# Two-sided electric baking pan

**Who needs it**
- Families who bake flatbreads, filled pancakes, dumplings and fish on the worktop.
- A large filled bread breaks when it is turned. They want a mains-powered pan with a hinged, heated lid that bakes both sides at once.

**Use**
- Bakes a bread 300 mm across and 6 to 24 mm thick, with the lid lying level on it.
- Top or bottom heat works alone. The bottom also works with the lid up.
- Holds baking heat, about 180 °C, with nothing to set.
- Lid lifts with less than 20 N at the handle and stays up unaided.
- With the lid up, 50 N pressed anywhere on the pan's rim does not tip it.
- Handle: 20 mm of finger room; survives a 100 N upward snatch.

**Size**
- Closed: at most 500 deep, 450 wide and 220 mm high. Mass at most 6 kg.

**Supply and safety**
- 220 V, 50 Hz, from a kitchen socket for the 10 A three-pin plug to GB 1002.
- IEC 60335-2-9, earthed. The cord's fixing holds a 100 N pull.
- A heat control that sticks must not leave the pan heating.

**Surroundings**
- Steam, oil and batter drips. Wiped clean, never immersed.

**Business**
- 100,000 a year, at a factory cost of 100 yuan or less.
- The maker is a small-appliance works. No mould may have more than two moving side cores. Assembly is by hand with ordinary screwdrivers. Certified electrical parts are bought.

# The design

**A lid that lies level on 6 mm and on 24 mm**

The thickness range settles the hinge. With a fixed hinge set level at a 5 mm gap, a 24 mm bread whose rear edge lies 70 mm in front of the pins tilts the lid by 19/70, or 15°. At the bread's front edge, 370 mm from the pins, the gap is then about 105 mm. Only the rear edge would bake on top.

So the hinge floats. Two 6 mm steel pins in the lid ride in upright slots in two towers on the base. They rise 22 mm, which keeps the lid level on food 5 to 27 mm thick. A pair of parallel arms would do the same with more pivots and parts, and the cost aim rules it out. The towers thin above the pins, so the lid can also roll a few degrees on food that lies off centre.

**Plates wide enough and light enough**

A 300 mm bread needs a flat face with some margin. The lower face is flat over 340 mm and the upper over 328 mm. Corners, pan wall and rim bring the body to 400 mm. The lower pan is 30 mm deep and the upper face hangs 25 mm into it.

Cast iron holds heat well. At the same 2.5 mm wall, though, two discs of 200 mm radius would gain 2 × 0.126 m² × 0.0025 m × 4,500 kg/m³ = 2.8 kg, which takes a 5.5 kg pan past 6 kg. The plates are therefore aluminium A380 with a non-stick coat.

Pressed sheet would need posts and heater clamps added. Pressure die casting forms the posts, sensor seats and heater channel in one shot, and 100,000 a year pays for the dies. It asks for draft, rounded roots and a central rib to fill through.

**Even heat from a 10 A plug**

The plug allows 220 V × 10 A = 2,200 W, shared as 1,100 W a plate. One ring of tube at 120 mm radius would leave the centre 120 mm from any heat. One tube bent into two loops, of 140 and 60 mm radius, brings that down to 60 mm.

The tube lies in a cast channel whose lips are staked over it. A cast-in heater would have to be loaded into the die at every shot, and would go through coating with the plate.

Each plate has its own rocker switch and a lamp that shows when its heater is on. A dial would add cost and a setting nobody asked for, so each plate has a fixed disc thermostat that opens at 190 °C and closes some 20 K lower. A 250 °C thermal fuse sits 21 mm from it, under a spring clip, and opens the circuit for good if the thermostat sticks.

**190 °C metal inside a plastic body**

The shells sit within millimetres of the plates. Cheap thermoplastics soften there, and those that would survive cost too much. Steel shells would get hot and need earthing. Phenolic suits both heat and price. It is compression moulded, with 3 mm walls and 1° of draft.

Mica washers, 1 mm thick, keep plates and shells apart at the screws. A 0.4 mm galvanised shield behind each heater throws heat back. Below the lower shield there is over 20 mm of air to the floor's ribs.

The plates grow. At the lid's screws, 186.5 mm from the axis, this is 186.5 × 23×10⁻⁶ × 170 K = 0.73 mm. The screws therefore sit in radial slots with 0.8 mm of room each way.

**Keeping the lid up without a stay**

The lid is about half the mass, 2.7 kg, with its centre some 220 mm in front of the pins. The hand pulls about 420 mm from them, so lifting takes 27 × 220/420 = 14 N.

A friction hinge or spring stay would hold the lid at any angle, but it would hinder the float and add cost. Instead the lid turns 100°, past its balance point, and the notched tail of its hood rests against the towers.

The centre of mass of the whole pan then lies about 147 mm behind the pan's axis. Four feet under the bowl, at 118 mm, would let it tip back. Two more feet stand at 265 mm, under a rear block that also holds the switches, terminals and cord. At 225 mm, about 9 N backward at the handle would lift the front feet. The 40 mm of added depth raises that to 9 × 118/80 = 13 N.

The feet under the bowl stand 110 mm from the centre line. At 97 mm, 54 × 97/103 = 51 N on the side of the rim would tip the pan, which leaves no margin. Their wells also hold the lower plate's screws, so they keep to a circle of 161 mm radius, between the heater and the plate's rounded edge.

**Steam, drips and wires**

A gasket would wear and trap dirt, so the plate rims simply meet. The upper rim runs out under the lid's edge, so steam leaves outside the shell. Two vents, 60 × 1 mm, face the rear quarters, away from the hand. A gutter round the upper plate catches the first drips when the lid goes up. The base's wall rises 3.5 mm inside the lower plate's skirt.

The lid's leads cross the hinge inside a bought steel coil. It is clamped in the hood and slides in a collared hole in the base.

**A handle over the lid**

A grip standing out in front would add depth. This one curls up from the lid and forward, with 27 mm or more of finger room, and reaches 189 mm above the worktop. A 100 N snatch acts 43 mm from the rear of the finger slot, where two side arms of about 14 × 10 mm carry it: 4,300 / 467 mm³ = 9 MPa. Moulded phenolic breaks at some 60.

**Making it with two side cores**

- Base: two slides form the switch and cord openings and the hinge slots.
- Lid: two side pins core the hinge ears in line.
- Handle: one slide forms the finger slot, one the hollow underside.
- Shields, clips and label are stamped, the pins cold headed, and the silicone foot pads moulded.
- One clamp bar serves both the cord and the wire coil.
- Heaters, thermostats, fuses, lamps, switches, terminal block, cord and screws are bought.

**Order of assembly**

1. Stake the heaters into the plates. Add thermostat, fuse, earth lead and shield.
2. Screw the handle to the lid, snap in the lamps, clamp the wire coil and close the hood. Screw on the upper plate and stick on the label.
3. Fit switches, cord and terminal block to the base. Set in the lower plate and screw it from below, through the feet.
4. Lower the lid onto the towers, push in the pins and clip them.
5. Finish the wiring, close the rear block and press in the foot pads, which hide the screws in the feet.

**Check against the brief**

- Bread 300 mm across: met, 340 and 328 mm flat.
- Thickness 6 to 24 mm: met, 5 to 27 mm. Thinner food is not touched on top.
- Either heat alone: met, two switched circuits. The lower one also works with the lid up, as no lid switch breaks it.
- About 180 °C: missed when food covers only half the pan, as the weak spots show. Otherwise the thermostats cycle between 170 and 190 °C. On first heating up, the plates reach some 250 °C over the heaters; whether food and fuses bear this must be worked out. Evenness is to be tested.
- Lifting under 20 N: 14 N by calculation, to be tested.
- Lid stays up: met, at 100° its centre lies some 220 × sin 10° = 38 mm behind the pins.
- 50 N on the rim: 66 N at the sides by calculation, to be tested. With the lid up, the pan's 54 N acts 110 mm inside the line through the feet's centres, and the rim reaches 90 mm outside it: 54 × 110/90 = 66 N. With 5 mm for lips round the sides, 54 × 110/95 = 63 N would remain.
- Finger room: met, 27 mm at the tightest.
- 100 N snatch: the grip holds by calculation. The rest of the load path is to be tested.
- Size: met, 495 × 400 × 189 mm.
- Mass: 5.5 kg by calculation, to be weighed. Damper, lips and thermostats may add 0.5 kg at most.
- 10 A plug: met only at rated power, 2 × 1,100 / 220 = 10 A, with no margin. The heaters must be ordered with no plus tolerance.
- Earthing: drawn for the plates, each with its own M4 screw and 6.4 mm of thread; the limit of 0.1 Ω is to be measured. The steel wire coil is not earthed and relies on its insulating liner. This must be proved as supplementary insulation, or the coil earthed. The rest of the standard is to be tested.
- Cord pull: to be tested; the estimate is 18 MPa in the clamp's bosses.
- Stuck control: a fuse backs each thermostat; to be tested.
- Steam, drips and wiping clean: to be tested.
- Two side cores: met.
- Assembly with screwdrivers: missed, as staking needs a press and the leads a crimping tool. Plates and leads must come ready staked and crimped, and the splice that joins the lower lamp's lead in the rear block must become a push-on connector.
- Certified electrical parts: bought, certificates still to be obtained.
- Cost: not costed. Fixed thermostats, phenolic shells, the shared clamp bar and the missing stay serve it.

Weak spots, some of which must go:

- Let go before it balances, the lid falls shut with about 5.8 J. The hinge needs a damper that slows the fall yet lets the pins float, at some cost.
- With the lid up, about 13 N backward at the handle lifts the front feet. This is to be tested with a brisk opening, and only 5 mm of depth is left. If the pan tips, the damper must brake the opening too.
- The plate rims are bare hot metal, except at the front, where lips on the shells leave a 5 mm slit. The lips must run on round the sides and cover the rims even when thick bread lifts the lid, with a way out for steam.
- Food that covers the thermostat but only half the pan lets the bare side overheat, to an estimated 310 to 340 °C. The coat bears 260 for good, so each plate needs two more thermostats in series, spread round it so that no fish or half load covers all three, their places to be found by test.
- The base's four screw wells stand about 12 mm from the heater tube, outside the shield. Their temperature must be worked out, and the shield's edge turned up between tube and wells if it is too high for phenolic.
- A380 contains copper, so food safety rests on the coat and must be tested.

Open points, not yet in the model that follows:

- Damper, lips and added thermostats: each need is missed until its part is worked out, and holds up the release.
- Size and mass must then be summed again, and cost for the first time, before release.

design.py (build123d, millimetres) builds the pieces and their assembly, and ends with product, the parts list, where each made piece names the folder of its shop programs. Its other words: bodies: what moves as one, the first standing still; joins: how the copies of a body hold; joints: a tree, each at 0 in the pose drawn; holds_by: the pair that keeps a setting, or hand, or load; stops: copies that meet at the end of a range; cables: drawn only; order: each copy with the way it comes from, and how far; show: about six seconds of the product at work; carries: the load of its use; yearly: how many are made in a year; spec: the ratings, loads, sizes and flows of such a product; turn: leaves its place by turning. Part 1 of 2:

FILE: design.py
"""Electric baking pan, 220 V 2200 W. The handle is toward -x, the floating hinge toward +x."""
from functools import cache
from math import atan2, cos, degrees, radians, sin, tan

from build123d import *


WALL, DRAFT, PLAY = 3, 1, 0.3  # all phenolic mouldings
PILOT = {2.9: 2.4, 3.5: 2.9, 4.2: 3.5}  # cored holes for tapping screws, wide for a thermoset

# Lid shell; corners of sections are (r, z) or (r, z, fillet)
LID_R, LID_Z, BAND_H, TOP_Z, FLAT_R = 200, 95, 4, 127, 120
DOME = [(197, 118, 28), (171, 136.5, 45), (142, 136.5, 50), (FLAT_R + 1, TOP_Z + 1), (FLAT_R, TOP_Z)]
LIP_R, LIP_Z, LIP_H, LIP_ANGLE = 205, 93, 7, 74
HOOD_X0, HOOD_X1, HOOD_Y0, HOOD_Y1, HOOD_Z, HOOD_CORNER, HOOD_EDGE, HOOD_BLEND = 140, 238, 112, 98, 124.5, 24, 12, 4
LABEL, LABEL_CORNER, LABEL_T = 88, 8, 0.5
LAMPS, LENS_D = [(34, 34), (34, -34)], 5
LAMP_D, LAMP_H, LAMP_FLANGE, LAMP_SEAT = 6, 11, 8, 6
RIB_R, RIB_T, NOTCH_Y, NOTCH_W, NOTCH_H = 196, 2.5, 14, 10, 15  # wall between dome and hood, and its wire notch
HOOD_SCREWS = [(222, 42), (222, -42)]

# Handle: a C section turned about the pan's axis
HANDLE_TOE = (194, 105)
HANDLE_MOUTH = [(207, 127, 20), (199, 146, 15), (149, 150, 12), (149, 175.5, 12), (214.5, 179.5, 3.5)]
HANDLE_BACK = [(214.5, 189, 3.5), (140.5, 186.5, 15), (140.5, 158, 40), (148, 128)]
HANDLE_X0, HANDLE_X1, HANDLE_EDGE = -125, -220, 2.5
HANDLE_SIDES = [(100, 55, 69), (145, 55, 69), (178, 56, 96), (195, 56, 96)]  # z, half width at X0, at X1
SLOT_X0, SLOT_Y, SLOT_Z, FINGER_X, FINGER_R, FINGER_PITCH = -160, 56, 172, -177, 16, 26
HANDLE_SCREWS, HANDLE_SEAT_Z, HANDLE_HOLE_Z = [(-166, 36), (-166, -36)], 125.5, 145.5
SADDLE_ROOM, SADDLE_ROOM_W = [(158, 100), (159, 144.5), (189, 141.5, 6), (190, 100)], 104

# Base shell
BASE_R, BASE_Z, FLOOR_Z, DECK_Z, BASE_LIP_R, BASE_LIP_Z = 198, 83, 12, 77, 204.5, 88
UPSTAND_R, UPSTAND_Z = 197, 87.5  # the wall rises inside the lower plate's skirt
BOWL = [(150, FLOOR_Z, 70), (196, 35, 35), (BASE_R, DECK_Z)]
BLOCK_X0, BLOCK_X1, BLOCK_Y, BLOCK_CORNER = 163, 218, 100, 8
STEP_X, STEP_Y, STEP_Z, STEP_CORNER, STEP_EDGE = 280, 99, 49, 22, 8
FOOT_X, FOOT_Y, FOOT_D, SOCKET_D, PAD_H, PAD_STEM = 118, 110, 22, 14, 3, 5
SWITCH_X, SWITCH_Z, SWITCH_CUT, PANEL_T, ROCK = 193, (41, 23.5), (19.2, 13), 2, 12
REAR_FEET, COVER_SCREWS = [(265, 76), (265, -76)], [(187, 52), (187, -52)]
CORD_X, CORD_Z, CORD_D, GROMMET_D, PLUG_AT = 198, 30, 8.5, 12, (275, 165)
CLAMP_Y, CLAMP_PITCH, CLAMP_GAP, CLAMP_T, CLAMP_TIE = 82, 22, 7, 5.5, 6
TERMINAL_AT, POLE, TERMINAL_W, TERMINAL_H = (213, 12, 34), 12, 18, 15
GUARD_AT, GUARD_D, GUARD_END_Z, BUSH_D, COLLAR_H, WINDOW = (206, -42), 8, 26, 10, 3, (186, -14)
GUARD_CLAMP = (217, -8, 107.5)  # a second clamp bar, in the hood
GUARD_SCREWS = [(GUARD_CLAMP[0] + i * CLAMP_PITCH / 2, GUARD_CLAMP[1]) for i in (-1, 1)]
CLAMP_SCREWS, CLAMP_Z = [(CORD_X + i * CLAMP_PITCH / 2, CLAMP_Y) for i in (-1, 1)], CORD_Z - CLAMP_GAP / 2
TERMINAL_SCREWS = [(TERMINAL_AT[0] + i * POLE / 2, TERMINAL_AT[1]) for i in (-1, 1)]

# Floating hinge
PIN_X, PIN_Z, PIN_D, PIN_L, PIN_HEAD, FLOAT, OPEN = 220, 87, 6, 28, (10, 2), 22, 100
TOWER_Y, TOWER_W, TOWER_T, TOWER_TIP, CROWN = 67, 18, 12, 7.5, 4
EAR_W, EAR_T, SIDE_PLAY, SINK = 17, 5.5, 0.6, 0.5
EAR_Y = TOWER_T / 2 + SIDE_PLAY + EAR_T / 2
COVER_Y = TOWER_Y - EAR_Y - RIB_T / 2 + 0.5  # the hood cover's rebate reaches into the inner ears' ribs
GROOVE_D, GROOVE_W, GROOVE_Z = 5, 0.75, 24.5  # for E-clip DIN 6799 size 5

# Plates, each drawn with its back on z = 0 and its bosses upward
PLATE_T, MEET_Z, LOWER_R, UPPER_R, SKIRT_H, CAST_DRAFT = 2.5, 91.5, 200, 199, 7.5, 2
LOWER_DEPTH, FACE_R, LAND_R = 30, 178, 186
UPPER_DROP, UPPER_INSET = 25, 4  # the upper face hangs into the pan and lies level on food 5 to 27 thick
GUTTER_R0, GUTTER_R1, GUTTER_H = 181, 191.5, 5  # a gutter round the upper plate; its back stands up inside the lid's wall
VENT_W, VENT_H, VENT_ANGLE = 60, 1, 45  # two steam vents in the upper rim, clear of hood and hand
LOWER_BACK, UPPER_BACK = MEET_Z - LOWER_DEPTH - PLATE_T, MEET_Z - UPPER_DROP + PLATE_T
GATE_L, GATE_T = 84, 3  # centre rib through which the plate is cast; it is trimmed level with the plate's highest point
HEATER_R, LOOP_R, LEG_Y, HEATER_BEND = 140, 60, 18, 20  # one tube makes an outer and an inner loop
HEATER_D, HEATER_Z, HEATER_GAP, HEATER_END = 6.6, 4.3, 10, 10
CHANNEL_T, CHANNEL_GAP, STAKE = 1.8, 60, 30  # the channel's lips are staked 30 degrees over the tube
POST_H, WELL_FLOOR, MICA_T, SPRING_T = 12, 4, 1, 1  # mica washers keep the hot plates off the phenolic
GROWTH = 0.8  # the plates' screws sit in radial slots, with this room each way for the hot plate to grow
LOWER_POSTS, SEAT_Z = [(i * FOOT_X, j * FOOT_Y) for i in (-1, 1) for j in (-1, 1)], LOWER_BACK - POST_H - MICA_T
RIM_R, RIM_Z, RIM_ANGLES = 186.5, MEET_Z + GUTTER_H, range(45, 316, 54)  # six screws in the gutter hold the upper plate
RIM_SCREWS = [(RIM_R * cos(radians(a)), RIM_R * sin(radians(a))) for a in RIM_ANGLES]
SHIELD_R, SHIELD_T, SHIELD_Z, SHIELD_NOTCH, SHIELD_HOLE = 150, 0.4, 16, (104, 48, 6), 4.5
SHIELD_WINDOW, SHIELD_SLOT = (107, 40, 64, 6), 7  # a window over thermostat and fuse, and a slot for the centre rib
SHIELD_POSTS = [(100 * cos(radians(a)), 100 * sin(radians(a))) for a in (80, 180, 280)]
STAT_R, FUSE_R, SENSE = 114, 93, Rot(0, 0, -105)  # thermostat and fuse lie side by side, left on one plate and right on the other
STAT, FUSE = SENSE * Pos(STAT_R, 0), SENSE * Pos(FUSE_R, 0) * Rot(0, 0, 90)
STAT_D, STAT_PITCH, STAT_T, STAT_TAB = 16, 24, 0.6, 12  # KSD301 disc thermostat
BOSS_H, SEAT_H = 6, 2.5  # its whole cap lies on a seat with heat paste; the screws spring its bracket 0.3 down onto two bosses
STAT_SCREWS = [tuple((STAT * Pos(i * STAT_PITCH / 2, 0)).position)[:2] for i in (-1, 1)]
FUSE_D, FUSE_L, CLIP_REACH = BOSS_H + 0.5, 24, 14  # the fuse lifts the clip's arm by 0.5
CLIP = FUSE * Pos(0, CLIP_REACH, BOSS_H)
CLIP_AT = tuple(CLIP.position)[:2]
CLIP_W, CLIP_T, CLIP_TAIL, CLIP_LIP, CLIP_BEND, CLIP_HOLE = 10, 0.3, 5, 5, 3, 3.4
EARTH_AT, EARTH_H, LUG_T = (114, 0), 12, 0.8
TAPS = {4: (3.3, 10.5, 9.2), 3: (2.5, 6.4, 5.5)}  # M4 and M3: drill, its depth, the tap's depth

UP = (Align.CENTER, Align.CENTER, Align.MIN)
DOWN = (Align.CENTER, Align.CENTER, Align.MAX)


def outline(*corners, plane=Plane.XZ):
    """A sketch through corners (u, v) or (u, v, fillet radius)."""
    with BuildSketch(plane) as sketch:
        Polygon(*[c[:2] for c in corners], align=None)
        for c in corners:
            if len(c) == 3:
                fillet(sketch.vertices().sort_by_distance((*c[:2], 0))[0], c[2])
    return sketch.sketch


def turned(profile, inset=0):
    """The solid that a section sweeps about z, or the room that lies inset inside it."""
    with BuildSketch(Plane.XZ) as half:
        add(Plane.XZ.to_local_coords(profile))
        if inset:
            offset(amount=-inset, kind=Kind.INTERSECTION)
        split(bisect_by=Plane.YZ)
    with BuildPart() as part:
        revolve(half.sketch, Axis.Z)
    return part.part


def boss(places, d, tip, root, draft=DRAFT, mode=Mode.ADD):
    """Drafted pegs or sockets, d across at height tip, widening toward height root."""
    radii = (d / 2, d / 2 + abs(root - tip) * tan(radians(draft)))
    with Locations(*[(x, y, min(tip, root)) for x, y in places]):
        Cone(*(radii if tip < root else radii[::-1]), abs(root - tip), align=UP, mode=mode)


def bore(places, d, z0, z1):
    with Locations(*[(x, y, z0) for x, y in places]):
        Cylinder(d / 2, z1 - z0, align=UP, mode=Mode.SUBTRACT)


def radial_slots(places, d, z0, z1):
    with BuildSketch(Plane.XY.offset(z0)) as slots, Locations(*[Pos(x, y) * Rot(0, 0, degrees(atan2(y, x))) for x, y in places]):
        SlotCenterToCenter(2 * GROWTH, d)
    return extrude(slots.sketch, z1 - z0, mode=Mode.PRIVATE)


def socket(places, top):
    """Sockets that take the foot pads, and the heads of screws at their top."""
    boss(places, SOCKET_D - 2 * (top - PAD_H) * tan(radians(1.5)), top, PAD_H, 1.5, Mode.SUBTRACT)


def blade(length, thick, tip, root, draft=DRAFT, nose=0):
    """A drafted rib, length x thick at height tip; nose rounds the tip."""
    grow = 2 * abs(root - tip) * tan(radians(draft))
    with BuildPart() as part:
        for z, more in ((tip, 0), (root, grow)):
            with BuildSketch(Plane.XY.offset(z)):
                Rectangle(length + more, thick + more)
        loft(ruled=True)
        if nose:
            fillet(part.edges().filter_by(Axis.Y).filter_by_position(Axis.Z, tip - 0.1, tip + 0.1), nose)
    return part.part


def clamp_seat(screws, z, root):
    """Two bosses for a clamp bar, and between them the rib that it squeezes the cable against."""
    boss(screws, 8, z, root)
    with Locations((Vector(screws[0]) + Vector(screws[1])) / 2):
        add(blade(CLAMP_PITCH, WALL, z + CLAMP_GAP, root))


def tail(x0, x1, y0, y1, corner, z0, z1, edge, front=1):
    """A drafted box, y0 half wide at x0 and y1 at x1, rounded at its rear corners and top edges."""
    lean = (z1 - z0) * tan(radians(DRAFT))
    with BuildPart() as part:
        loft([outline((x0 + front * d, d - y0), (x1 - d, d - y1, corner), (x1 - d, y1 - d, corner), (x0 + front * d, y0 - d),
                      plane=Plane.XY.offset(z)) for z, d in ((z0, 0), (z1, lean))], ruled=True)
        fillet(part.edges().group_by(Axis.Z)[-1].sort_by(Axis.X)[1:], edge)
    return part.part


def front_lip(*corners):
    revolve(outline(*corners).rotate(Axis.Z, 180 - LIP_ANGLE / 2), Axis.Z, LIP_ANGLE)


@cache
def dome(inset=0):
    return turned(outline((-10, LID_Z - 20), (LID_R, LID_Z - 20), *DOME, (-10, TOP_Z)), inset)


def hood(inset=0):
    return tail(HOOD_X0, HOOD_X1 - inset, HOOD_Y0 - inset, HOOD_Y1 - inset, HOOD_CORNER - inset, LID_Z, HOOD_Z - inset, HOOD_EDGE - inset)


@cache
def make_lid_shell():
    ceiling, rim_seat = HOOD_Z - WALL / 2, RIM_Z + PLATE_T + MICA_T
    ears = [side * TOWER_Y + i * EAR_Y for side in (-1, 1) for i in (-1, 1)]
    # bosses for the upper plate, tied to the wall, and for lamps and handle
    with BuildPart() as under_dome:
        boss(RIM_SCREWS, 9, rim_seat, TOP_Z)
        with Locations(*[Rot(0, 0, a) * Pos(RIM_R + 7, 0) for a in RIM_ANGLES]):
            add(blade(10, RIB_T, rim_seat + 1, TOP_Z))
        boss(LAMPS, 11, TOP_Z - LAMP_SEAT, TOP_Z)
        boss(HANDLE_SCREWS, 12, HANDLE_SEAT_Z, TOP_Z + 10)
        add(dome(WALL / 2), mode=Mode.INTERSECT)
    # wall toward the dome, ribs of the ears, the hood cover's rebate and bosses, and the guard clamp's seat
    with BuildPart() as under_hood:
        revolve(outline((RIB_R, LID_Z), (RIB_R + RIB_T, LID_Z), (RIB_R + RIB_T + 0.5, ceiling), (RIB_R - 0.5, ceiling)), Axis.Z)
        with Locations((RIB_R, NOTCH_Y)):
            add(blade(20, NOTCH_W, LID_Z + NOTCH_H, LID_Z), mode=Mode.SUBTRACT)
        for y in ears:
            x0 = ((RIB_R + RIB_T / 2) ** 2 - y ** 2) ** 0.5
            with Locations(((x0 + HOOD_X1) / 2, y)):
                add(blade(HOOD_X1 - x0, RIB_T, LID_Z, ceiling))
        with Locations((PIN_X, 0)):
            add(blade(80, 2 * COVER_Y, LID_Z + WALL, LID_Z), mode=Mode.SUBTRACT)
        boss(HOOD_SCREWS, 8, LID_Z + WALL, ceiling)
        clamp_seat(GUARD_SCREWS, GUARD_CLAMP[2], ceiling)
        add(hood(WALL / 2), mode=Mode.INTERSECT)
    with BuildPart() as lid:
        add(dome())
        split(bisect_by=Plane.XY.offset(LID_Z))
        add(hood())
        fillet(lid.edges(Select.NEW).filter_by_position(Axis.Z, LID_Z + 1, TOP_Z), HOOD_BLEND)
        revolve(outline((LID_R - WALL, LID_Z), (LID_R, LID_Z), (LID_R - 0.1, LID_Z + BAND_H), (LID_R - WALL, LID_Z + BAND_H + 1)), Axis.Z)
        front_lip((LID_R + 0.7, LIP_Z), (LIP_R - 0.2, LIP_Z), (LIP_R, LID_Z), (LIP_R - 0.2, LIP_Z + LIP_H, 1), (LID_R - WALL, LIP_Z + LIP_H))
        add([dome(WALL), hood(WALL)], mode=Mode.SUBTRACT)
        add([under_dome.part, under_hood.part])
        # hinge ears, and the notches whose tops stop the open lid against the towers
        with Locations(*[(PIN_X, y) for y in ears]):
            add(blade(EAR_W, EAR_T - 0.2, PIN_Z - EAR_W / 2, ceiling - 1, 0.6, nose=EAR_W / 2 - 0.3))
        with Locations(*[Pos(PIN_X, side * TOWER_Y, PIN_Z) * Rot(0, -OPEN - DRAFT, 0) * Pos(0, 0, -20) for side in (-1, 1)]):
            Box(TOWER_W, TOWER_T + 2, 14, mode=Mode.SUBTRACT)
        with Locations((PIN_X, 0, PIN_Z)):
            Cylinder((PIN_D + PLAY) / 2, 2 * LID_R, rotation=(90, 0, 0), mode=Mode.SUBTRACT)
        # label recess, with the lamp seats under it
        with BuildSketch(Plane.XY.offset(TOP_Z)):
            RectangleRounded(LABEL + 1, LABEL + 1, LABEL_CORNER + 0.5)
        extrude(amount=-LABEL_T, mode=Mode.SUBTRACT)
        bore(LAMPS, LAMP_FLANGE + PLAY, TOP_Z - LABEL_T - 1, TOP_Z)
        boss(LAMPS, LAMP_D + 0.2, TOP_Z - LAMP_SEAT, TOP_Z, mode=Mode.SUBTRACT)
        bore(HANDLE_SCREWS, 4.5, HANDLE_SEAT_Z, TOP_Z + 10)
        for screws, z, depth in ((RIM_SCREWS, rim_seat, 14), (HOOD_SCREWS, LID_Z + WALL, 12), (GUARD_SCREWS, GUARD_CLAMP[2], 12)):
            bore(screws, PILOT[3.5], z, z + depth)
    return lid.part


@cache
def saddle_room():
    """The hollow under the handle's saddle"""
    with BuildPart() as room:
        revolve(outline(*SADDLE_ROOM), Axis.Z)
        with Locations((-175, 0)):
            add(blade(80, SADDLE_ROOM_W, 150, 100), mode=Mode.INTERSECT)
        boss(HANDLE_SCREWS, 10, 100, 150, mode=Mode.SUBTRACT)
    return room.part


@cache
def make_handle():
    with BuildPart() as width:
        loft([outline((HANDLE_X0, -y0), (HANDLE_X0, y0), (HANDLE_X1, y1), (HANDLE_X1, -y1), plane=Plane.XY.offset(z))
              for z, y0, y1 in HANDLE_SIDES])
    with BuildPart() as handle:
        revolve(outline(HANDLE_TOE, *HANDLE_MOUTH, *HANDLE_BACK), Axis.Z)
        add(width.part, mode=Mode.INTERSECT)
        fillet(handle.faces().filter_by(GeomType.BSPLINE).edges().filter_by_position(Axis.Z, TOP_Z, 200), HANDLE_EDGE)
        # slot with four finger scallops
        with BuildSketch(Plane.XY.offset(SLOT_Z)) as slot:
            with Locations((FINGER_X, 0)), GridLocations(0, FINGER_PITCH, 1, 4):
                Circle(FINGER_R)
            with Locations(((SLOT_X0 + FINGER_X) / 2, 0)):
                RectangleRounded(SLOT_X0 - FINGER_X, 2 * SLOT_Y, 7)
            with Locations((SLOT_X0 - 25, 0)):
                Rectangle(50, 3 * SLOT_Y, mode=Mode.INTERSECT)
            fillet(slot.vertices().group_by(Axis.X)[0], 5)
        extrude(amount=20, taper=-DRAFT, mode=Mode.SUBTRACT)
        fillet(handle.faces().filter_by(lambda face: face.inner_wires()).sort_by(Axis.Z)[-1].inner_wires()[0].edges(), 2)
        add([dome(), saddle_room()], mode=Mode.SUBTRACT)
        bore(HANDLE_SCREWS, PILOT[4.2], HANDLE_SEAT_Z, HANDLE_HOLE_Z)
    return handle.part


@cache
def bowl(inset=0):
    lean = 0.4 if inset else -0.5  # above the deck, inside and outside both have draft toward the core
    return turned(outline((-10, FLOOR_Z), *BOWL, (BASE_R + lean, BASE_Z + 20), (-10, BASE_Z + 20)), inset)


@cache
def block(inset=0):
    """The rear block with its step."""
    y0, y1 = BLOCK_Y - inset, STEP_Y - inset
    with BuildPart() as part:
        add(tail(BLOCK_X0 + inset, BLOCK_X1 - inset, y0, y0, BLOCK_CORNER - inset, FLOOR_Z, DECK_Z - inset, 2, 1 if inset else -1))
        add(tail(BLOCK_X1 - 15, STEP_X - inset, y1, y1, STEP_CORNER - inset, FLOOR_Z, STEP_Z - inset, STEP_EDGE - inset))
    return part.part


def on_side(side, x, z):
    """A place on the block's side wall, with z pointing out of it."""
    return Pos(x, side * BLOCK_Y, FLOOR_Z) * Rot(side * DRAFT, 0, 0) * Pos(0, 0, z - FLOOR_Z) * Rot(-side * 90, 0, 0)


def wire_window():
    return Pos(WINDOW) * blade(26, 26, STEP_Z + 4, FLOOR_Z)


def hinge_slot():
    """The pins rise FLOAT to its upper end; it runs SINK below them, so that the rims always meet"""
    with BuildSketch(Plane.XZ) as slot, Locations((PIN_X, PIN_Z + (FLOAT - SINK) / 2)):
        SlotOverall(FLOAT + SINK + PIN_D, PIN_D + PLAY, rotation=90)
    return slot.sketch


def tower():
    """It thins above the pin, so that the lid can roll 5 degrees on food that lies off centre"""
    with BuildPart() as part:
        for z, wide, thick in ((STEP_Z - 2, TOWER_W + 1.4, TOWER_T + 1.4), (PIN_Z, TOWER_W, TOWER_T),
                               (PIN_Z + FLOAT + PIN_D / 2 + CROWN, TOWER_W - 1, TOWER_TIP)):
            with BuildSketch(Plane.XY.offset(z)):
                Rectangle(wide, thick)
        loft(ruled=True)
        fillet(part.edges().filter_by(Axis.Y).group_by(Axis.Z)[-1], TOWER_W / 2 - 0.7)
    return part.part

@cache
def make_base_shell():
    hole = (GUARD_D + 1) / 2
    # bosses for cover, cord clamp and terminal block
    with BuildPart() as in_block:
        boss(REAR_FEET + COVER_SCREWS, 9, FLOOR_Z + WALL, DECK_Z)
        clamp_seat(CLAMP_SCREWS, CLAMP_Z, DECK_Z)
        # against a pull on the cord, the clamp's bosses are tied to the side wall and the rear wall
        with Locations((CORD_X - CLAMP_PITCH / 2, (CLAMP_Y + BLOCK_Y) / 2)):
            add(blade(RIB_T, BLOCK_Y - CLAMP_Y, CLAMP_Z + CLAMP_GAP, DECK_Z, 0.6))
        with Locations((BLOCK_X1 - CLAMP_TIE, CLAMP_Y)):
            add(blade(CLAMP_TIE + 2, CLAMP_TIE, STEP_Z - WALL, DECK_Z))
        boss(TERMINAL_SCREWS, 6, TERMINAL_AT[2], DECK_Z, 0.6)
        add(block(WALL / 2), mode=Mode.INTERSECT)
    # screw wells that carry the lower plate, and floor ribs
    with BuildPart() as in_bowl:
        boss(LOWER_POSTS, 17.5, SEAT_Z, FLOOR_Z, 2)
        with PolarLocations(0, 2, start_angle=45, angular_range=180):
            add(blade(300, 2, FLOOR_Z + 8, FLOOR_Z))
        add(bowl(WALL / 2), mode=Mode.INTERSECT)
    with BuildPart() as base:
        add(block())
        with Locations((PIN_X, TOWER_Y), (PIN_X, -TOWER_Y)):
            add(tower())
        # a collar keeps spills out of the guard's hole; the guard slides over its round mouth
        with Locations(GUARD_AT):
            add(turned(outline((hole, DECK_Z - 1), (hole + 3.5, DECK_Z - 1), (hole + 3.4, DECK_Z + COLLAR_H, 0.8), (hole, DECK_Z + COLLAR_H, 2))))
        add(block(WALL), mode=Mode.SUBTRACT)
        add([in_block.part, bowl()])
        # front lip; its gutter lies below the rim and drains at both ends
        front_lip((BASE_R - 2, DECK_Z), (BASE_LIP_R, DECK_Z), (BASE_LIP_R - 0.3, BASE_LIP_Z, 1.5), (LOWER_R + 1.7, BASE_LIP_Z),
                  (LOWER_R + 1.5, DECK_Z + WALL), (BASE_R - 2, DECK_Z + WALL))
        boss(LOWER_POSTS, FOOT_D, PAD_H, FLOOR_Z + 14, 4)
        add(bowl(WALL), mode=Mode.SUBTRACT)
        revolve(outline((0, UPSTAND_Z), (UPSTAND_R - 0.1, UPSTAND_Z), (UPSTAND_R, BASE_Z), (LOWER_R, BASE_Z - 1),
                        (LOWER_R, BASE_Z + 30), (0, BASE_Z + 30)), Axis.Z, mode=Mode.SUBTRACT)
        add(in_bowl.part)
        socket(LOWER_POSTS, SEAT_Z - WELL_FLOOR)
        add(radial_slots(LOWER_POSTS, 4.5, SEAT_Z - WELL_FLOOR, SEAT_Z), mode=Mode.SUBTRACT)
        with Locations(*[on_side(-1, SWITCH_X, z) for z in SWITCH_Z]):
            Box(*SWITCH_CUT, 2 * WALL + 1, mode=Mode.SUBTRACT)
        with Locations(on_side(-1, SWITCH_X, FLOOR_Z) * Pos(0, 0, -PANEL_T)):
            Box(SWITCH_CUT[0] + 6, 2 * (STEP_Z - FLOOR_Z + 2), WALL, align=DOWN, mode=Mode.SUBTRACT)  # thinned for the snap wings
        # vents, openings for wires and cord, hinge slots and screw holes
        with BuildSketch(Plane.XY.offset(FLOOR_Z)):
            for angle in (180, 270):  # none under the thermostat and its leads
                with PolarLocations(80, 7, angle - 36, 84):
                    SlotOverall(50, 4)
        extrude(amount=WALL, mode=Mode.SUBTRACT)
        add(wire_window(), mode=Mode.SUBTRACT)
        bore([GUARD_AT], 2 * hole, DECK_Z - WALL, DECK_Z + COLLAR_H)
        with Locations(on_side(1, CORD_X, CORD_Z)):
            Cylinder(GROMMET_D / 2, 2 * WALL + 1, mode=Mode.SUBTRACT)
        extrude(hinge_slot(), BLOCK_Y, both=True, mode=Mode.SUBTRACT)
        bore(REAR_FEET + COVER_SCREWS, PILOT[3.5], FLOOR_Z, FLOOR_Z + 15)
        bore(CLAMP_SCREWS, PILOT[3.5], CLAMP_Z, CLAMP_Z + 12.5)
        bore(TERMINAL_SCREWS, PILOT[2.9], TERMINAL_AT[2], TERMINAL_AT[2] + 10)
    return base.part


def make_block_cover():
    """Closes the rear block from below, and carries the rear feet"""
    with BuildPart() as cover:
        with BuildSketch(Plane.XY.offset(FLOOR_Z)):
            add(block(WALL + PLAY).faces().sort_by(Axis.Z)[0].translate((0, 0, -FLOOR_Z)))
        extrude(amount=WALL, dir=(0, 0, 1))
        boss(REAR_FEET, FOOT_D, PAD_H, FLOOR_Z, 2)
        socket(REAR_FEET, FLOOR_Z)
        bore(REAR_FEET + COVER_SCREWS, 4, FLOOR_Z, FLOOR_Z + WALL)
    return cover.part


def make_hood_cover():
    """Closes the hood and the wire notch; its front edge runs in behind the upper plate's rim, so that drips stay outside"""
    with BuildPart() as cover:
        with BuildSketch(Plane.XY.offset(LID_Z)) as plan:
            with Locations((HOOD_X1 - WALL - PLAY, 0)):
                Rectangle(60, 2 * (COVER_Y - PLAY), align=(Align.MAX, Align.CENTER))
            Circle(RIB_R - PLAY, mode=Mode.SUBTRACT)
            fillet(plan.vertices(), 1)
            with Locations((PIN_X, TOWER_Y - EAR_Y), (PIN_X, EAR_Y - TOWER_Y)):
                RectangleRounded(EAR_W + 1, EAR_T + 1, 0.5, mode=Mode.SUBTRACT)
        extrude(amount=WALL)
        bore(HOOD_SCREWS, 4, LID_Z, LID_Z + WALL)
        bore([GUARD_AT], BUSH_D, LID_Z, LID_Z + WALL)
    return cover.part


def make_cord_clamp():
    """Squeezes the cord against a rib of the base, or the wire guard with its leads against one of the hood"""
    with BuildPart() as bar:
        with BuildSketch():
            RectangleRounded(CLAMP_PITCH + 10, 10, 3)
        extrude(amount=-CLAMP_T, taper=2)
        boss([(-CLAMP_PITCH / 2, 0), (CLAMP_PITCH / 2, 0)], 4, 0, -CLAMP_T, mode=Mode.SUBTRACT)
    return bar.part


def make_foot_pad():
    """A bead on its hollow stem squeezes into the foot's socket, 1 oversize"""
    with BuildPart() as pad:
        stem, top = SOCKET_D / 2, PAD_H + PAD_STEM
        revolve(outline((0, 0), (FOOT_D / 2 - 0.5, 0, 2.5), (FOOT_D / 2 - 0.2, PAD_H), (stem, PAD_H),
                        (stem, PAD_H + 1.5), (stem + 0.4, PAD_H + 2), (stem + 0.4, PAD_H + 3), (stem - 0.6, top),
                        (stem - 2.5, top), (stem - 2.7, PAD_H, 1), (0, PAD_H)), Axis.Z)
    return pad.part


def make_label():
    with BuildPart() as label:
        with BuildSketch():
            RectangleRounded(LABEL, LABEL, LABEL_CORNER)
        extrude(amount=LABEL_T)
        bore(LAMPS, LENS_D, 0, LABEL_T)  # the adhesive seals on each lamp's flange
    return label.part


def make_hinge_pin():
    with BuildPart() as pin:
        Cylinder(PIN_HEAD[0] / 2, PIN_HEAD[1], align=UP)
        Cylinder(PIN_D / 2, PIN_L, align=DOWN)
        fillet(pin.edges().sort_by(Axis.Z)[-1], 0.5)
        chamfer(pin.edges().sort_by(Axis.Z)[0], 0.5)
        with BuildSketch(Plane.XY.offset(-GROOVE_Z)):
            Circle(PIN_D)
            Circle(GROOVE_D / 2, mode=Mode.SUBTRACT)
        extrude(amount=-GROOVE_W, mode=Mode.SUBTRACT)
    return pin.part


@cache
def heater_path():
    """From the rear round the outer loop, inward at the front, round the inner loop, and back on the other side"""
    with BuildSketch(Plane.XY.offset(HEATER_Z)) as loops:
        Circle(HEATER_R)
        Circle(LOOP_R, mode=Mode.SUBTRACT)
        Rectangle(2 * HEATER_R, 2 * LEG_Y, align=(Align.MAX, Align.CENTER), mode=Mode.SUBTRACT)
        fillet(loops.vertices().filter_by_position(Axis.X, -HEATER_R, 0), HEATER_BEND)
    gap = Pos(HEATER_R, 0) * Box(20, 2 * HEATER_R * sin(radians(HEATER_GAP)), 20, mode=Mode.PRIVATE)
    return Wire((loops.sketch.wire() - gap).edges())


def channel(staked):
    """The heater's channel: cast with upright lips, which are then staked over the tube"""
    inner, outer, a = HEATER_D / 2, HEATER_D / 2 + CHANNEL_T, radians(STAKE)
    with BuildPart() as ring:
        with BuildSketch(Plane(HEATER_ENDS[0])):
            Polygon((0, 0), (0, -HEATER_Z), (outer + 1.3, -HEATER_Z), (outer + 0.3, 1 - HEATER_Z), (outer, 0), align=None)  # with a flared foot
            mirror(about=Plane.YZ)
            if staked:
                Circle(outer)
                Polygon((0, 0), (outer / tan(a), outer), (-outer / tan(a), outer), align=None, mode=Mode.SUBTRACT)
                with Locations((0, -HEATER_Z)):
                    Rectangle(20, 5, align=(Align.CENTER, Align.MAX), mode=Mode.SUBTRACT)
            else:
                high = a * (outer ** 2 - inner ** 2) / 2 / (CHANNEL_T - 0.2)
                for s in (-1, 1):
                    Polygon(*[(s * inner, 0), (s * outer, 0), (s * (outer - 0.2), high), (s * (inner + 0.2), high)][::s], align=None)
            Circle(inner, mode=Mode.SUBTRACT)
        sweep(path=heater_path())
        with Locations((HEATER_R, 0)):
            add(blade(60, CHANNEL_GAP, 0, 15, 4), mode=Mode.SUBTRACT)
    return ring.part


def tapped(posts):
    """A plate's bosses as (places, height, thread)."""
    bosses = [(SHIELD_POSTS, SHIELD_Z, 4), ([EARTH_AT], EARTH_H, 4), (STAT_SCREWS + [CLIP_AT], BOSS_H, 3)]
    return bosses + [(posts, POST_H, 4)] if posts else bosses


def plate(dish, top, posts, staked, drilled):
    """A dish with what its back carries: channel, gate rib, thermostat seat and bosses"""
    with BuildPart() as part:
        add([dish, channel(staked), blade(GATE_T, GATE_L, top, 0, CAST_DRAFT)])
        boss([tuple(STAT.position)[:2]], STAT_D + 5, SEAT_H, 0, CAST_DRAFT)
        for places, high, thread in tapped(posts):
            boss(places, 2 * thread, high, 0, CAST_DRAFT)
        back = part.faces().filter_by(Plane.XY).filter_by_position(Axis.Z, -0.1, 0.1).sort_by(SortBy.AREA)[-1]
        fillet([edge for root in back.inner_wires().sort_by(SortBy.LENGTH)[:-1] for edge in root.edges()], 0.8)
        for places, high, thread in tapped(posts) if drilled else ():
            drill, depth, tap = TAPS[thread]
            bore(places, thread, high - tap, high)
            bore(places, drill, high - depth, high)
    return part.part


@cache
def make_lower_plate(staked=True, drilled=True):
    t, land = PLATE_T, -PLATE_T - LOWER_DEPTH
    with BuildPart() as dish:
        revolve(outline((0, -t), (FACE_R, -t, 10), (LAND_R, land, 3), (LOWER_R - 0.3, land, 1.5), (LOWER_R, land + SKIRT_H),
                        (LOWER_R - 1.7, land + SKIRT_H), (LOWER_R - 2.1, land + t, 0.8), (LAND_R + 2, land + t, 0.8),
                        (FACE_R + 2, 0, 10 + t), (0, 0)), Axis.Z)
    return plate(dish.part, SHIELD_Z, LOWER_POSTS, staked, drilled)


@cache
def make_upper_plate(staked=True, drilled=True):
    """Its rim covers the lid's edge, so that steam leaves outside the shell."""
    t, land, face_r = PLATE_T, UPPER_DROP - PLATE_T, FACE_R - UPPER_INSET
    floor = land + GUTTER_H
    with BuildPart() as dish:
        revolve(outline((0, -t), (face_r, -t, 10 + t), (GUTTER_R0, floor, 1), (GUTTER_R1 - 0.4, floor, 0.8), (GUTTER_R1, land, 0.8),
                        (UPPER_R - 0.2, land), (UPPER_R, land + t), (GUTTER_R1 + t, land + t, 0.8), (GUTTER_R1 + t - 0.4, floor + t, 1),
                        (GUTTER_R0 - 2, floor + t, 1 + t), (face_r - 2, 0, 10), (0, 0)), Axis.Z)
        with PolarLocations(UPPER_R, 2, -VENT_ANGLE, 4 * VENT_ANGLE):
            add(blade(24, VENT_W, land + VENT_H, land - 1, 30), mode=Mode.SUBTRACT)
        add(radial_slots(RIM_SCREWS, 3.8, floor, floor + t), mode=Mode.SUBTRACT)
    return plate(dish.part, floor + t, [], staked, drilled)


def shield_openings():
    """Corners of the notch at the heater's ends and of the window over thermostat and fuse"""
    (x, width, r), (middle, a, b, corner) = SHIELD_NOTCH, SHIELD_WINDOW
    opening = [(*tuple((SENSE * Pos(middle + i * a / 2, j * b / 2)).position)[:2], corner) for i, j in ((-1, -1), (1, -1), (1, 1), (-1, 1))]
    return [[(SHIELD_R + 1, -width / 2), (SHIELD_R + 1, width / 2), (x, width / 2, r), (x, -width / 2, r)], opening]


def make_heat_shield():
    with BuildPart() as shield:
        with BuildSketch():
            Circle(SHIELD_R)
            add([outline(*corners, plane=Plane.XY) for corners in shield_openings()], mode=Mode.SUBTRACT)
            SlotCenterToCenter(GATE_L, SHIELD_SLOT, rotation=90, mode=Mode.SUBTRACT)
        extrude(amount=SHIELD_T)
        bore(SHIELD_POSTS, SHIELD_HOLE, 0, SHIELD_T)
    return shield.part


def make_fuse_clip():
    y, t = -CLIP_REACH - FUSE_D / 2, CLIP_T
    with BuildPart() as clip:
        extrude(outline((CLIP_TAIL, 0), (CLIP_TAIL, t), (y - t, t, CLIP_BEND + t), (y - t, -CLIP_LIP), (y, -CLIP_LIP),
                        (y, 0, CLIP_BEND), plane=Plane.YZ), CLIP_W / 2, both=True)
        bore([(0, 0)], CLIP_HOLE, 0, t)
    return clip.part


# Bought parts
HEATER_ENDS = [Rot(0, 0, s * HEATER_GAP) * Pos(HEATER_R, 0, HEATER_Z) * Rot(s * 90, 0, 0) for s in (1, -1)]
HEATER_TABS = [(end * Pos(0, s * 7, HEATER_END)).position for end, s in zip(HEATER_ENDS, (1, -1))]


def make_heater():
    with BuildPart() as heater:
        with BuildSketch(Plane(HEATER_ENDS[0])):
            Circle(HEATER_D / 2)
        sweep(path=heater_path())
        for end, s in zip(HEATER_ENDS, (1, -1)):
            with Locations(end):
                Cylinder(2.75, 5, align=UP)  # ceramic bead
                Cylinder(1.25, HEATER_END + 2, align=UP)
            with Locations(end * Pos(0, s * 3.5, HEATER_END)):
                Box(0.8, 7, 4.8)  # 4.8 push-on tab
    return heater.part


def make_thermostat():
    with BuildPart() as stat:
        Cylinder(STAT_D / 2, STAT_TAB + 1, align=UP)
        with BuildSketch(Plane.XY.offset(BOSS_H - SEAT_H)):
            SlotCenterToCenter(STAT_PITCH, 7)
        extrude(amount=STAT_T)
        bore([(-STAT_PITCH / 2, 0), (STAT_PITCH / 2, 0)], 3.4, 0, BOSS_H)
        with Locations((0, 11, STAT_TAB), (0, -11, STAT_TAB)):
            Box(4.8, 8, 0.8)  # 4.8 push-on tabs
    return stat.part


def make_thermal_fuse():
    with BuildPart() as fuse:
        Cylinder(FUSE_D / 2, FUSE_L, rotation=(0, 90, 0))
        Cylinder(1.5, FUSE_L + 12, rotation=(0, 90, 0))  # sleeved crimps
    return fuse.part


def make_lamp():
    with BuildPart() as lamp:
        Cylinder(LENS_D / 2 - 0.2, LABEL_T, align=UP)
        Cylinder(LAMP_FLANGE / 2, 1, align=DOWN)
        Cylinder(LAMP_D / 2, LAMP_H, align=DOWN)
        with Locations((0, 0, LABEL_T - LAMP_SEAT - 0.05)):
            Cone(LAMP_D / 2, LAMP_D / 2 + 0.5, 3, align=DOWN)  # snap barb
    return lamp.part


def make_switch():
    with BuildPart() as switch:
        Box(21, 15, 2, align=UP)
        Box(19, 12.7, 11, align=DOWN)
        extrude(outline((-10.1, -PANEL_T - 0.05), (-9.4, -8), (9.4, -8), (10.1, -PANEL_T - 0.05)), 2.5, both=True)  # snap wings
        with Locations((-3.5, 0, -11), (3.5, 0, -11)):
            Box(0.8, 4.8, 6, align=DOWN)
        with Locations((0, 0, -7.5 * sin(radians(ROCK)) - 2 * cos(radians(ROCK)))):
            Box(16.8, 10.4, 8, align=UP, mode=Mode.SUBTRACT)
        Cylinder(1.05, 12, rotation=(90, 0, 0), mode=Mode.SUBTRACT)
    return switch.part


def make_rocker():
    with BuildPart() as rocker:
        extrude(outline((-7.5, -2), (7.5, -2), (7, 4), (0, 3.2, 10), (-7, 4)), 5, both=True)
        Cylinder(1, 11.8, rotation=(90, 0, 0))
    return rocker.part


def make_terminal_block():
    with BuildPart() as terminal:
        Box(3 * POLE, TERMINAL_W, TERMINAL_H, align=DOWN)
        bore([(-POLE / 2, 0), (POLE / 2, 0)], 3.2, -TERMINAL_H, 0)
        bore([(-POLE / 2, 0), (POLE / 2, 0)], 6, -TERMINAL_H, -TERMINAL_H / 2)
        with Locations((0, 0, -TERMINAL_H / 2)), GridLocations(POLE, TERMINAL_W, 3, 2):
            Cylinder(1.75, 6, rotation=(90, 0, 0), mode=Mode.SUBTRACT)
    return terminal.part


def make_grommet(d, cable, sleeve):
    with BuildPart() as grommet:
        r, hole = d / 2, cable / 2
        revolve(outline((hole, -WALL - 2), (r, -WALL - 2), (r + 0.7, -WALL), (r, -WALL), (r, 0), (r + 1.5, 0), (r + 1.5, 1.5),
                        (r, 1.5), (r - 0.3, sleeve), (hole, sleeve)), Axis.Z)
    return grommet.part


def make_plug():
    """GB 1002, 10 A: three flat pins 6.4 x 1.5, the earth pin longest"""
    with BuildPart() as plug:
        with BuildSketch(Plane.YZ), Locations((0, 19)):
            RectangleRounded(40, 38, 10)
        extrude(amount=26)
        for angle, reach, turn, length in ((90, 10.3, 0, 21), (210, 7.9, 90, 18), (330, 7.9, 90, 18)):
            with BuildSketch(Plane.YZ.offset(26)), Locations((0, 18)), PolarLocations(reach, 1, angle):
                Rectangle(6.4, 1.5, rotation=turn)
            extrude(amount=length)
    return plug.part


def make_screw(d, length, head_d, head_h):
    with BuildPart() as screw:
        Cylinder(head_d / 2, head_h, align=UP)
        fillet(screw.edges().sort_by(Axis.Z)[-1], head_h / 2)
        Cylinder(d / 2, length, align=DOWN)
        with Locations((0, 0, head_h)), PolarLocations(0, 2, angular_range=180):
            Box(d, d / 5, head_h, mode=Mode.SUBTRACT)
    return screw.part


def make_ring(hole, d, thick, gap=0, tag=0):
    """A washer; with a gap an E-clip; with a tag a ring lug."""
    with BuildPart() as ring:
        with BuildSketch():
            Circle(d / 2)
            if tag:
                Rectangle(tag, 4, align=(Align.MIN, Align.CENTER))
            if gap:
                Rectangle(d, gap, align=(Align.MAX, Align.CENTER), mode=Mode.SUBTRACT)
            Circle(hole / 2, mode=Mode.SUBTRACT)
        extrude(amount=thick)
    return ring.part


FLIP = Rot(180, 0, 0)
LOWER, UPPER = Pos(0, 0, LOWER_BACK) * FLIP, Pos(0, 0, UPPER_BACK)
PINS = [Pos(PIN_X, s * (TOWER_Y + EAR_Y + EAR_T / 2 + 0.1), PIN_Z) * Rot(-s * 90, 0, 0) for s in (-1, 1)]
SWITCHES = [on_side(-1, SWITCH_X, z) for z in SWITCH_Z]


def on_plates(places, z):
    """The same places on the lower plate, then on the upper."""
    return [back * Pos(x, y, z) for back in (LOWER, UPPER) for x, y in places]


def from_below(places, z):
    return [Pos(x, y, z) * FLIP for x, y in places]


if __name__ == "__main__":
    m4x14, m4x8, m3x5 = make_screw(4, 14, 8, 3.1), make_screw(4, 8, 8, 3.1), make_screw(3, 5, 5.6, 2.4)
    st42, st29 = make_screw(4.2, 19, 8, 3.5), make_screw(2.9, 16, 5.5, 2.4)
    st35, st35_long = make_screw(3.5, 13, 6.6, 2.9), make_screw(3.5, 16, 6.6, 2.9)
    assembly = Compound(children=[
        Location() * make_base_shell(),  # Base shell-1
        Location() * make_lid_shell(),  # Lid shell-1
        Location() * make_handle(),  # Handle-1
        Pos(0, 0, TOP_Z - LABEL_T) * make_label(),  # Label-1
        LOWER * make_lower_plate(),  # Lower plate-1
        UPPER * make_upper_plate(),  # Upper plate-1
        Location() * make_block_cover(),  # Block cover-1
        Location() * make_hood_cover(),  # Hood cover-1
        *[Pos(at) * make_cord_clamp() for at in ((CORD_X, CLAMP_Y, CLAMP_Z), GUARD_CLAMP)],  # Cord clamp
        *[Pos(x, y) * make_foot_pad() for x, y in LOWER_POSTS + REAR_FEET],  # Foot pad
        *[at * make_hinge_pin() for at in PINS],  # Hinge pin
        *[at * Pos(0, 0, -GROOVE_Z - 0.72) * make_ring(GROOVE_D, 11, 0.7, gap=4.2) for at in PINS],  # E-clip
        *[at * make_heat_shield() for at in on_plates([(0, 0)], SHIELD_Z)],  # Heat shield
        *[back * CLIP * make_fuse_clip() for back in (LOWER, UPPER)],  # Fuse clip
        *[back * make_heater() for back in (LOWER, UPPER)],  # Heater

        *[back * STAT * Pos(0, 0, SEAT_H) * make_thermostat() for back in (LOWER, UPPER)],  # Thermostat
        *[back * FUSE * Pos(0, 0, FUSE_D / 2) * make_thermal_fuse() for back in (LOWER, UPPER)],  # Thermal fuse
        *[at * make_ring(4.3, 8, LUG_T) for at in on_plates([EARTH_AT], EARTH_H)],  # Toothed washer
        *[at * make_ring(4.3, 8, LUG_T, tag=14) for at in on_plates([EARTH_AT], EARTH_H + LUG_T)],  # Earth lug
        *[at * m4x8 for at in on_plates([EARTH_AT], EARTH_H + 2 * LUG_T)],  # Earth screw
        *[at * m4x8 for at in on_plates(SHIELD_POSTS, SHIELD_Z + SHIELD_T)],  # Shield screw
        *[at * m3x5 for at in on_plates(STAT_SCREWS, BOSS_H + STAT_T)],  # Thermostat screw
        *[at * m3x5 for at in on_plates([CLIP_AT], BOSS_H + CLIP_T)],  # Clip screw
        *[Pos(x, y, SEAT_Z) * make_ring(4.2, 10, MICA_T) for x, y in LOWER_POSTS],  # Mica washer
        *[Pos(x, y, RIM_Z + PLATE_T) * make_ring(4.2, 10, MICA_T) for x, y in RIM_SCREWS],  # Mica washer
        *[at * make_ring(4.3, 9, SPRING_T) for at in from_below(LOWER_POSTS, SEAT_Z - WELL_FLOOR)],  # Spring washer
        *[at * m4x14 for at in from_below(LOWER_POSTS, SEAT_Z - WELL_FLOOR - SPRING_T)],  # Plate screw
        *[at * st35_long for at in from_below(RIM_SCREWS, RIM_Z)],  # Rim screw
        *[at * st42 for at in from_below(HANDLE_SCREWS, HANDLE_SEAT_Z)],  # Handle screw
        *[at * st35 for at in from_below(REAR_FEET + COVER_SCREWS, FLOOR_Z) + from_below(HOOD_SCREWS, LID_Z)],  # Cover screw
        *[at * st35_long for at in from_below(CLAMP_SCREWS, CLAMP_Z - CLAMP_T) + from_below(GUARD_SCREWS, GUARD_CLAMP[2] - CLAMP_T)],  # Clamp screw
        *[at * st29 for at in from_below(TERMINAL_SCREWS, TERMINAL_AT[2] - TERMINAL_H / 2)],  # Terminal screw
        *[Pos(x, y, TOP_Z - LABEL_T) * make_lamp() for x, y in LAMPS],  # Lamp
        *[at * make_switch() for at in SWITCHES],  # Switch
        *[at * Rot(0, -ROCK, 0) * make_rocker() for at in SWITCHES],  # Rocker
        Pos(TERMINAL_AT) * make_terminal_block(),  # Terminal block-1
        on_side(1, CORD_X, CORD_Z) * make_grommet(GROMMET_D, CORD_D, 14),  # Cord grommet-1
        Pos(*GUARD_AT, LID_Z) * FLIP * make_grommet(BUSH_D, GUARD_D, 2.5),  # Guard grommet-1
        Pos(PLUG_AT) * Rot(0, 0, 30) * make_plug(),  # Plug-1
    ])


# Each branch runs terminal L, switch, thermal fuse, thermostat, heater, terminal N, with its lamp across the heater
def wire(colour, *points, d=2.2):
    """A lead through points (body, place); it heads from each point's neighbour to the next."""
    places = [Vector(p) for _, p in points]
    ways = [(places[min(i + 1, len(places) - 1)] - places[max(i - 1, 0)]).normalized() for i in range(len(places))]
    return {"d": d, "finish": colour, "through": [[body, list(p), list(way)] for (body, _), p, way in zip(points, places, ways)]}


def on(body, *points, frame=Location()):
    return [(body, (frame * Pos(p)).position) for p in points]


def guard(dx=0, dy=0):
    """Straight up from the rear block into the hood, and sideways through the clamp; it bends to R18 as the lid opens."""
    x, y = GUARD_AT[0] + dx, GUARD_AT[1] + dy
    cx, cy, cz = GUARD_CLAMP[0] + dx, GUARD_CLAMP[1], GUARD_CLAMP[2] + CLAMP_GAP / 2 - dy
    return (on("base", *[(x, y, z) for z in (GUARD_END_Z, DECK_Z - WALL, DECK_Z + COLLAR_H)])
            + on("lid", (x, y, LID_Z - 2), (x, y, LID_Z + 5), (x + 4, y + 7, cz - 2), *[(cx, cy + along, cz) for along in (-13, -6, 0, 7)]))


def across(dx, dy, side=1):
    """A lead's way to the lid: a slack loop from that side, the guard, and the notch into the dome."""
    x, y, z = GUARD_AT[0] + dx, GUARD_AT[1] + dy, LID_Z + NOTCH_H - 4 - dy
    return (on("base", (x, y + side * 18, FLOOR_Z + 8 + side * dy), (x, y + side * 5, FLOOR_Z + 7 + side * dy)) + guard(dx, dy)
            + on("lid", (GUARD_CLAMP[0] - 5 + dx, NOTCH_Y - 4 + dx, z + 2), (RIB_R + 4, NOTCH_Y + dx, z), (GUTTER_R0 - 4, NOTCH_Y + 2 * dx, z - 1)))


def pole(k, side):
    """The way out of terminal k (-1 live, 0 neutral, 1 earth); side 1 faces the cord."""
    x, y, z = TERMINAL_AT
    return on("base", *[(x + k * POLE, y + side * (TERMINAL_W / 2 + out), z - TERMINAL_H / 2) for out in (-3, 6)])


def past_guard(k):
    """From terminal k past the guard and back, so that the lead stays slack under the open, lifted lid; earth is the longest."""
    x, y = TERMINAL_AT[0] + k * POLE, GUARD_AT[1]
    return pole(k, -1) + on("base", (x + 3, y - 8, 33), (x - 2 - 4 * k, y - 24, 27))


def tab(switch, side):
    return on("base", (side * 3.5, 0, -17), (side * 3.5, 0, -25), frame=SWITCHES[switch])


def window(dy):
    return on("base", (WINDOW[0] + 12, WINDOW[1] + dy, 32), (WINDOW[0] - 6, WINDOW[1] + dy, 38))


def branch(body, back, feed, neutral, earth):
    """The leads on one plate run on the shield's cool side, and dip through its openings to the terminals."""
    ex, (tab_n, tab_l), reach, fz, sz, cool = EARTH_AT[0], HEATER_TABS, FUSE_L / 2 + 6, FUSE_D / 2, SEAT_H + STAT_TAB, SHIELD_Z + 4
    at = lambda *points, frame=Location(): on(body, *points, frame=back * frame)
    return [
        wire("red silicone", *feed, *at((SHIELD_R + 8, 18, cool + 5), (SHIELD_R - 30, 22, cool + 4), (40, -70, cool + 1)),
             *at((reach + 13, 4, cool), (reach + 7, 0, fz + 5), (reach, 0, fz), frame=FUSE)),
        wire("red silicone", *at((-reach, 0, fz), (-reach - 7, -3, fz + 4), frame=FUSE), *at((-9, -28, sz - 2), (-2, -23, sz), (0, -15, sz), frame=STAT)),
        wire("red silicone", *at((0, 15, sz), (0, 22, sz + 2), (0, 30, cool), frame=STAT),
             *at((70, -100, cool), (HEATER_R - 18, -30, cool), tab_l + (-4, -2, 8), tab_l)),
        wire("blue silicone", *neutral, *at((SHIELD_R + 8, 12, cool + 5), tab_n + (5, 0, 8), tab_n)),
        wire("#9acd32 silicone", *earth, *at((SHIELD_R + 8, 6, cool + 5), (ex + 27, 0, cool), (ex + 20, 0, EARTH_H + 3), (ex + 14, 0, EARTH_H + 1.5 * LUG_T))),
    ]


def lamp_lead(lamp, side):
    x, y = LAMPS[lamp]
    z = TOP_Z - LABEL_T - LAMP_H
    return on("lid", (x + 1.5, y + side * 1.5, z), (x + 4, y + side * 1.5, z - 3), (x + 30, y + side * 1.5, z - 3))


def from_above(heater_tab):
    return on("lid", heater_tab + (-6, 0, 12), heater_tab, frame=UPPER)


CORD_END = (CORD_X, CLAMP_Y - 14, CORD_Z)
CORD_IN = (on_side(1, CORD_X, CORD_Z) * Pos(0, 0, 16)).position
CABLES = [
    wire("black rubber", *on("base", (*PLUG_AT, 19), (PLUG_AT[0] - 15, PLUG_AT[1] - 9, 18), (CORD_X + 22, BLOCK_Y + 38, 14), CORD_IN,
                             (CORD_X, BLOCK_Y, CORD_Z), (CORD_X, CLAMP_Y, CORD_Z), CORD_END), d=CORD_D),
    *[wire(colour, *on("base", CORD_END, (CORD_X + 2 + 2 * k, CLAMP_Y - 36, CORD_Z)), *pole(k, 1)[::-1], d=3)
      for k, colour in ((-1, "brown rubber"), (0, "blue rubber"), (1, "#9acd32 rubber"))],
    # a bought coil with an insulating liner guards the lid's four leads; the hood's clamp squeezes coil and leads from 8 to 7,
    # and its tail of 54 slides up to 45 in the deck's hole
    wire("steel", *guard(), d=GUARD_D),
    # inner leads are glass-braided, and end in crimps and push-on sockets under glass sleeves that reach through the shield
    *[wire("red silicone", *pole(-1, -1), *on("base", (SWITCH_X + 5, -40, 34)), *tab(k, 1)[::-1]) for k in (0, 1)],
    *branch("base", LOWER, tab(1, -1) + on("base", (SWITCH_X + 5, -62, 24), (SWITCH_X + 5, -40, 28)) + window(-4),
            pole(0, -1) + window(-8), pole(1, -1) + window(8)),
    *branch("lid", UPPER, tab(0, -1) + on("base", (SWITCH_X + 8, -60, 32)) + across(-1.5, -1.5, -1),
            past_guard(0) + across(-1.5, 1.5, -1), past_guard(1) + across(1.5, 1.5, -1)),
    wire("white silicone", *lamp_lead(0, -1), *from_above(HEATER_TABS[1]), d=1.4),
    wire("white silicone", *lamp_lead(0, 1), *from_above(HEATER_TABS[0]), d=1.4),
    wire("white silicone", *lamp_lead(1, 1), *from_above(HEATER_TABS[0]), d=1.4),
    # the lower heater's lamp lead has a crimped splice in the rear block
    wire("white silicone", *on("base", HEATER_TABS[1], HEATER_TABS[1] + (8, 2, 10), (SHIELD_R + 12, 2, 25), frame=LOWER), *window(2)[::-1], *across(1.5, -1.5),
         *lamp_lead(1, -1)[::-1], d=1.4),
]


def copies(name, first, last):
    return [f"{name}-{i}" for i in range(first, last + 1)]


def put(names, way, travel=30):
    return {"put": [names] if isinstance(names, str) else names, "from": way, "travel": travel}


ABOVE, BELOW = [0, 0, 1], [0, 0, -1]


def plate_parts(n):
    """What plate n (1 lower, 2 upper) carries, in the order of fitting."""
    return [[f"Heater-{n}"], [f"Thermostat-{n}", f"Thermal fuse-{n}", f"Toothed washer-{n}"], [f"Fuse clip-{n}", f"Earth lug-{n}"],
            copies("Thermostat screw", 2 * n - 1, 2 * n) + [f"Clip screw-{n}", f"Earth screw-{n}"], [f"Heat shield-{n}"],
            copies("Shield screw", 3 * n - 2, 3 * n)]


def made(folder, material, finish, **more):
    return {"folder": folder, "material": material, "finish": finish, **more}


def unit(name, finish, material, grams):
    return {"bought": name, "finish": finish, "material": material, "grams": grams}


BLACK, GREY, NON_STICK = "#0c0c0d plastic", "#4c4c4e paint", "#161616 paint"
ROCKER_SWITCH = "rocker switch KCD1 250 V 10 A, two 4.8 tabs"
SIDE_OUT = list(on_side(-1, 0, 0).z_axis.direction)
product = {
    "name": "Electric baking pan",
    "yearly": 100000,
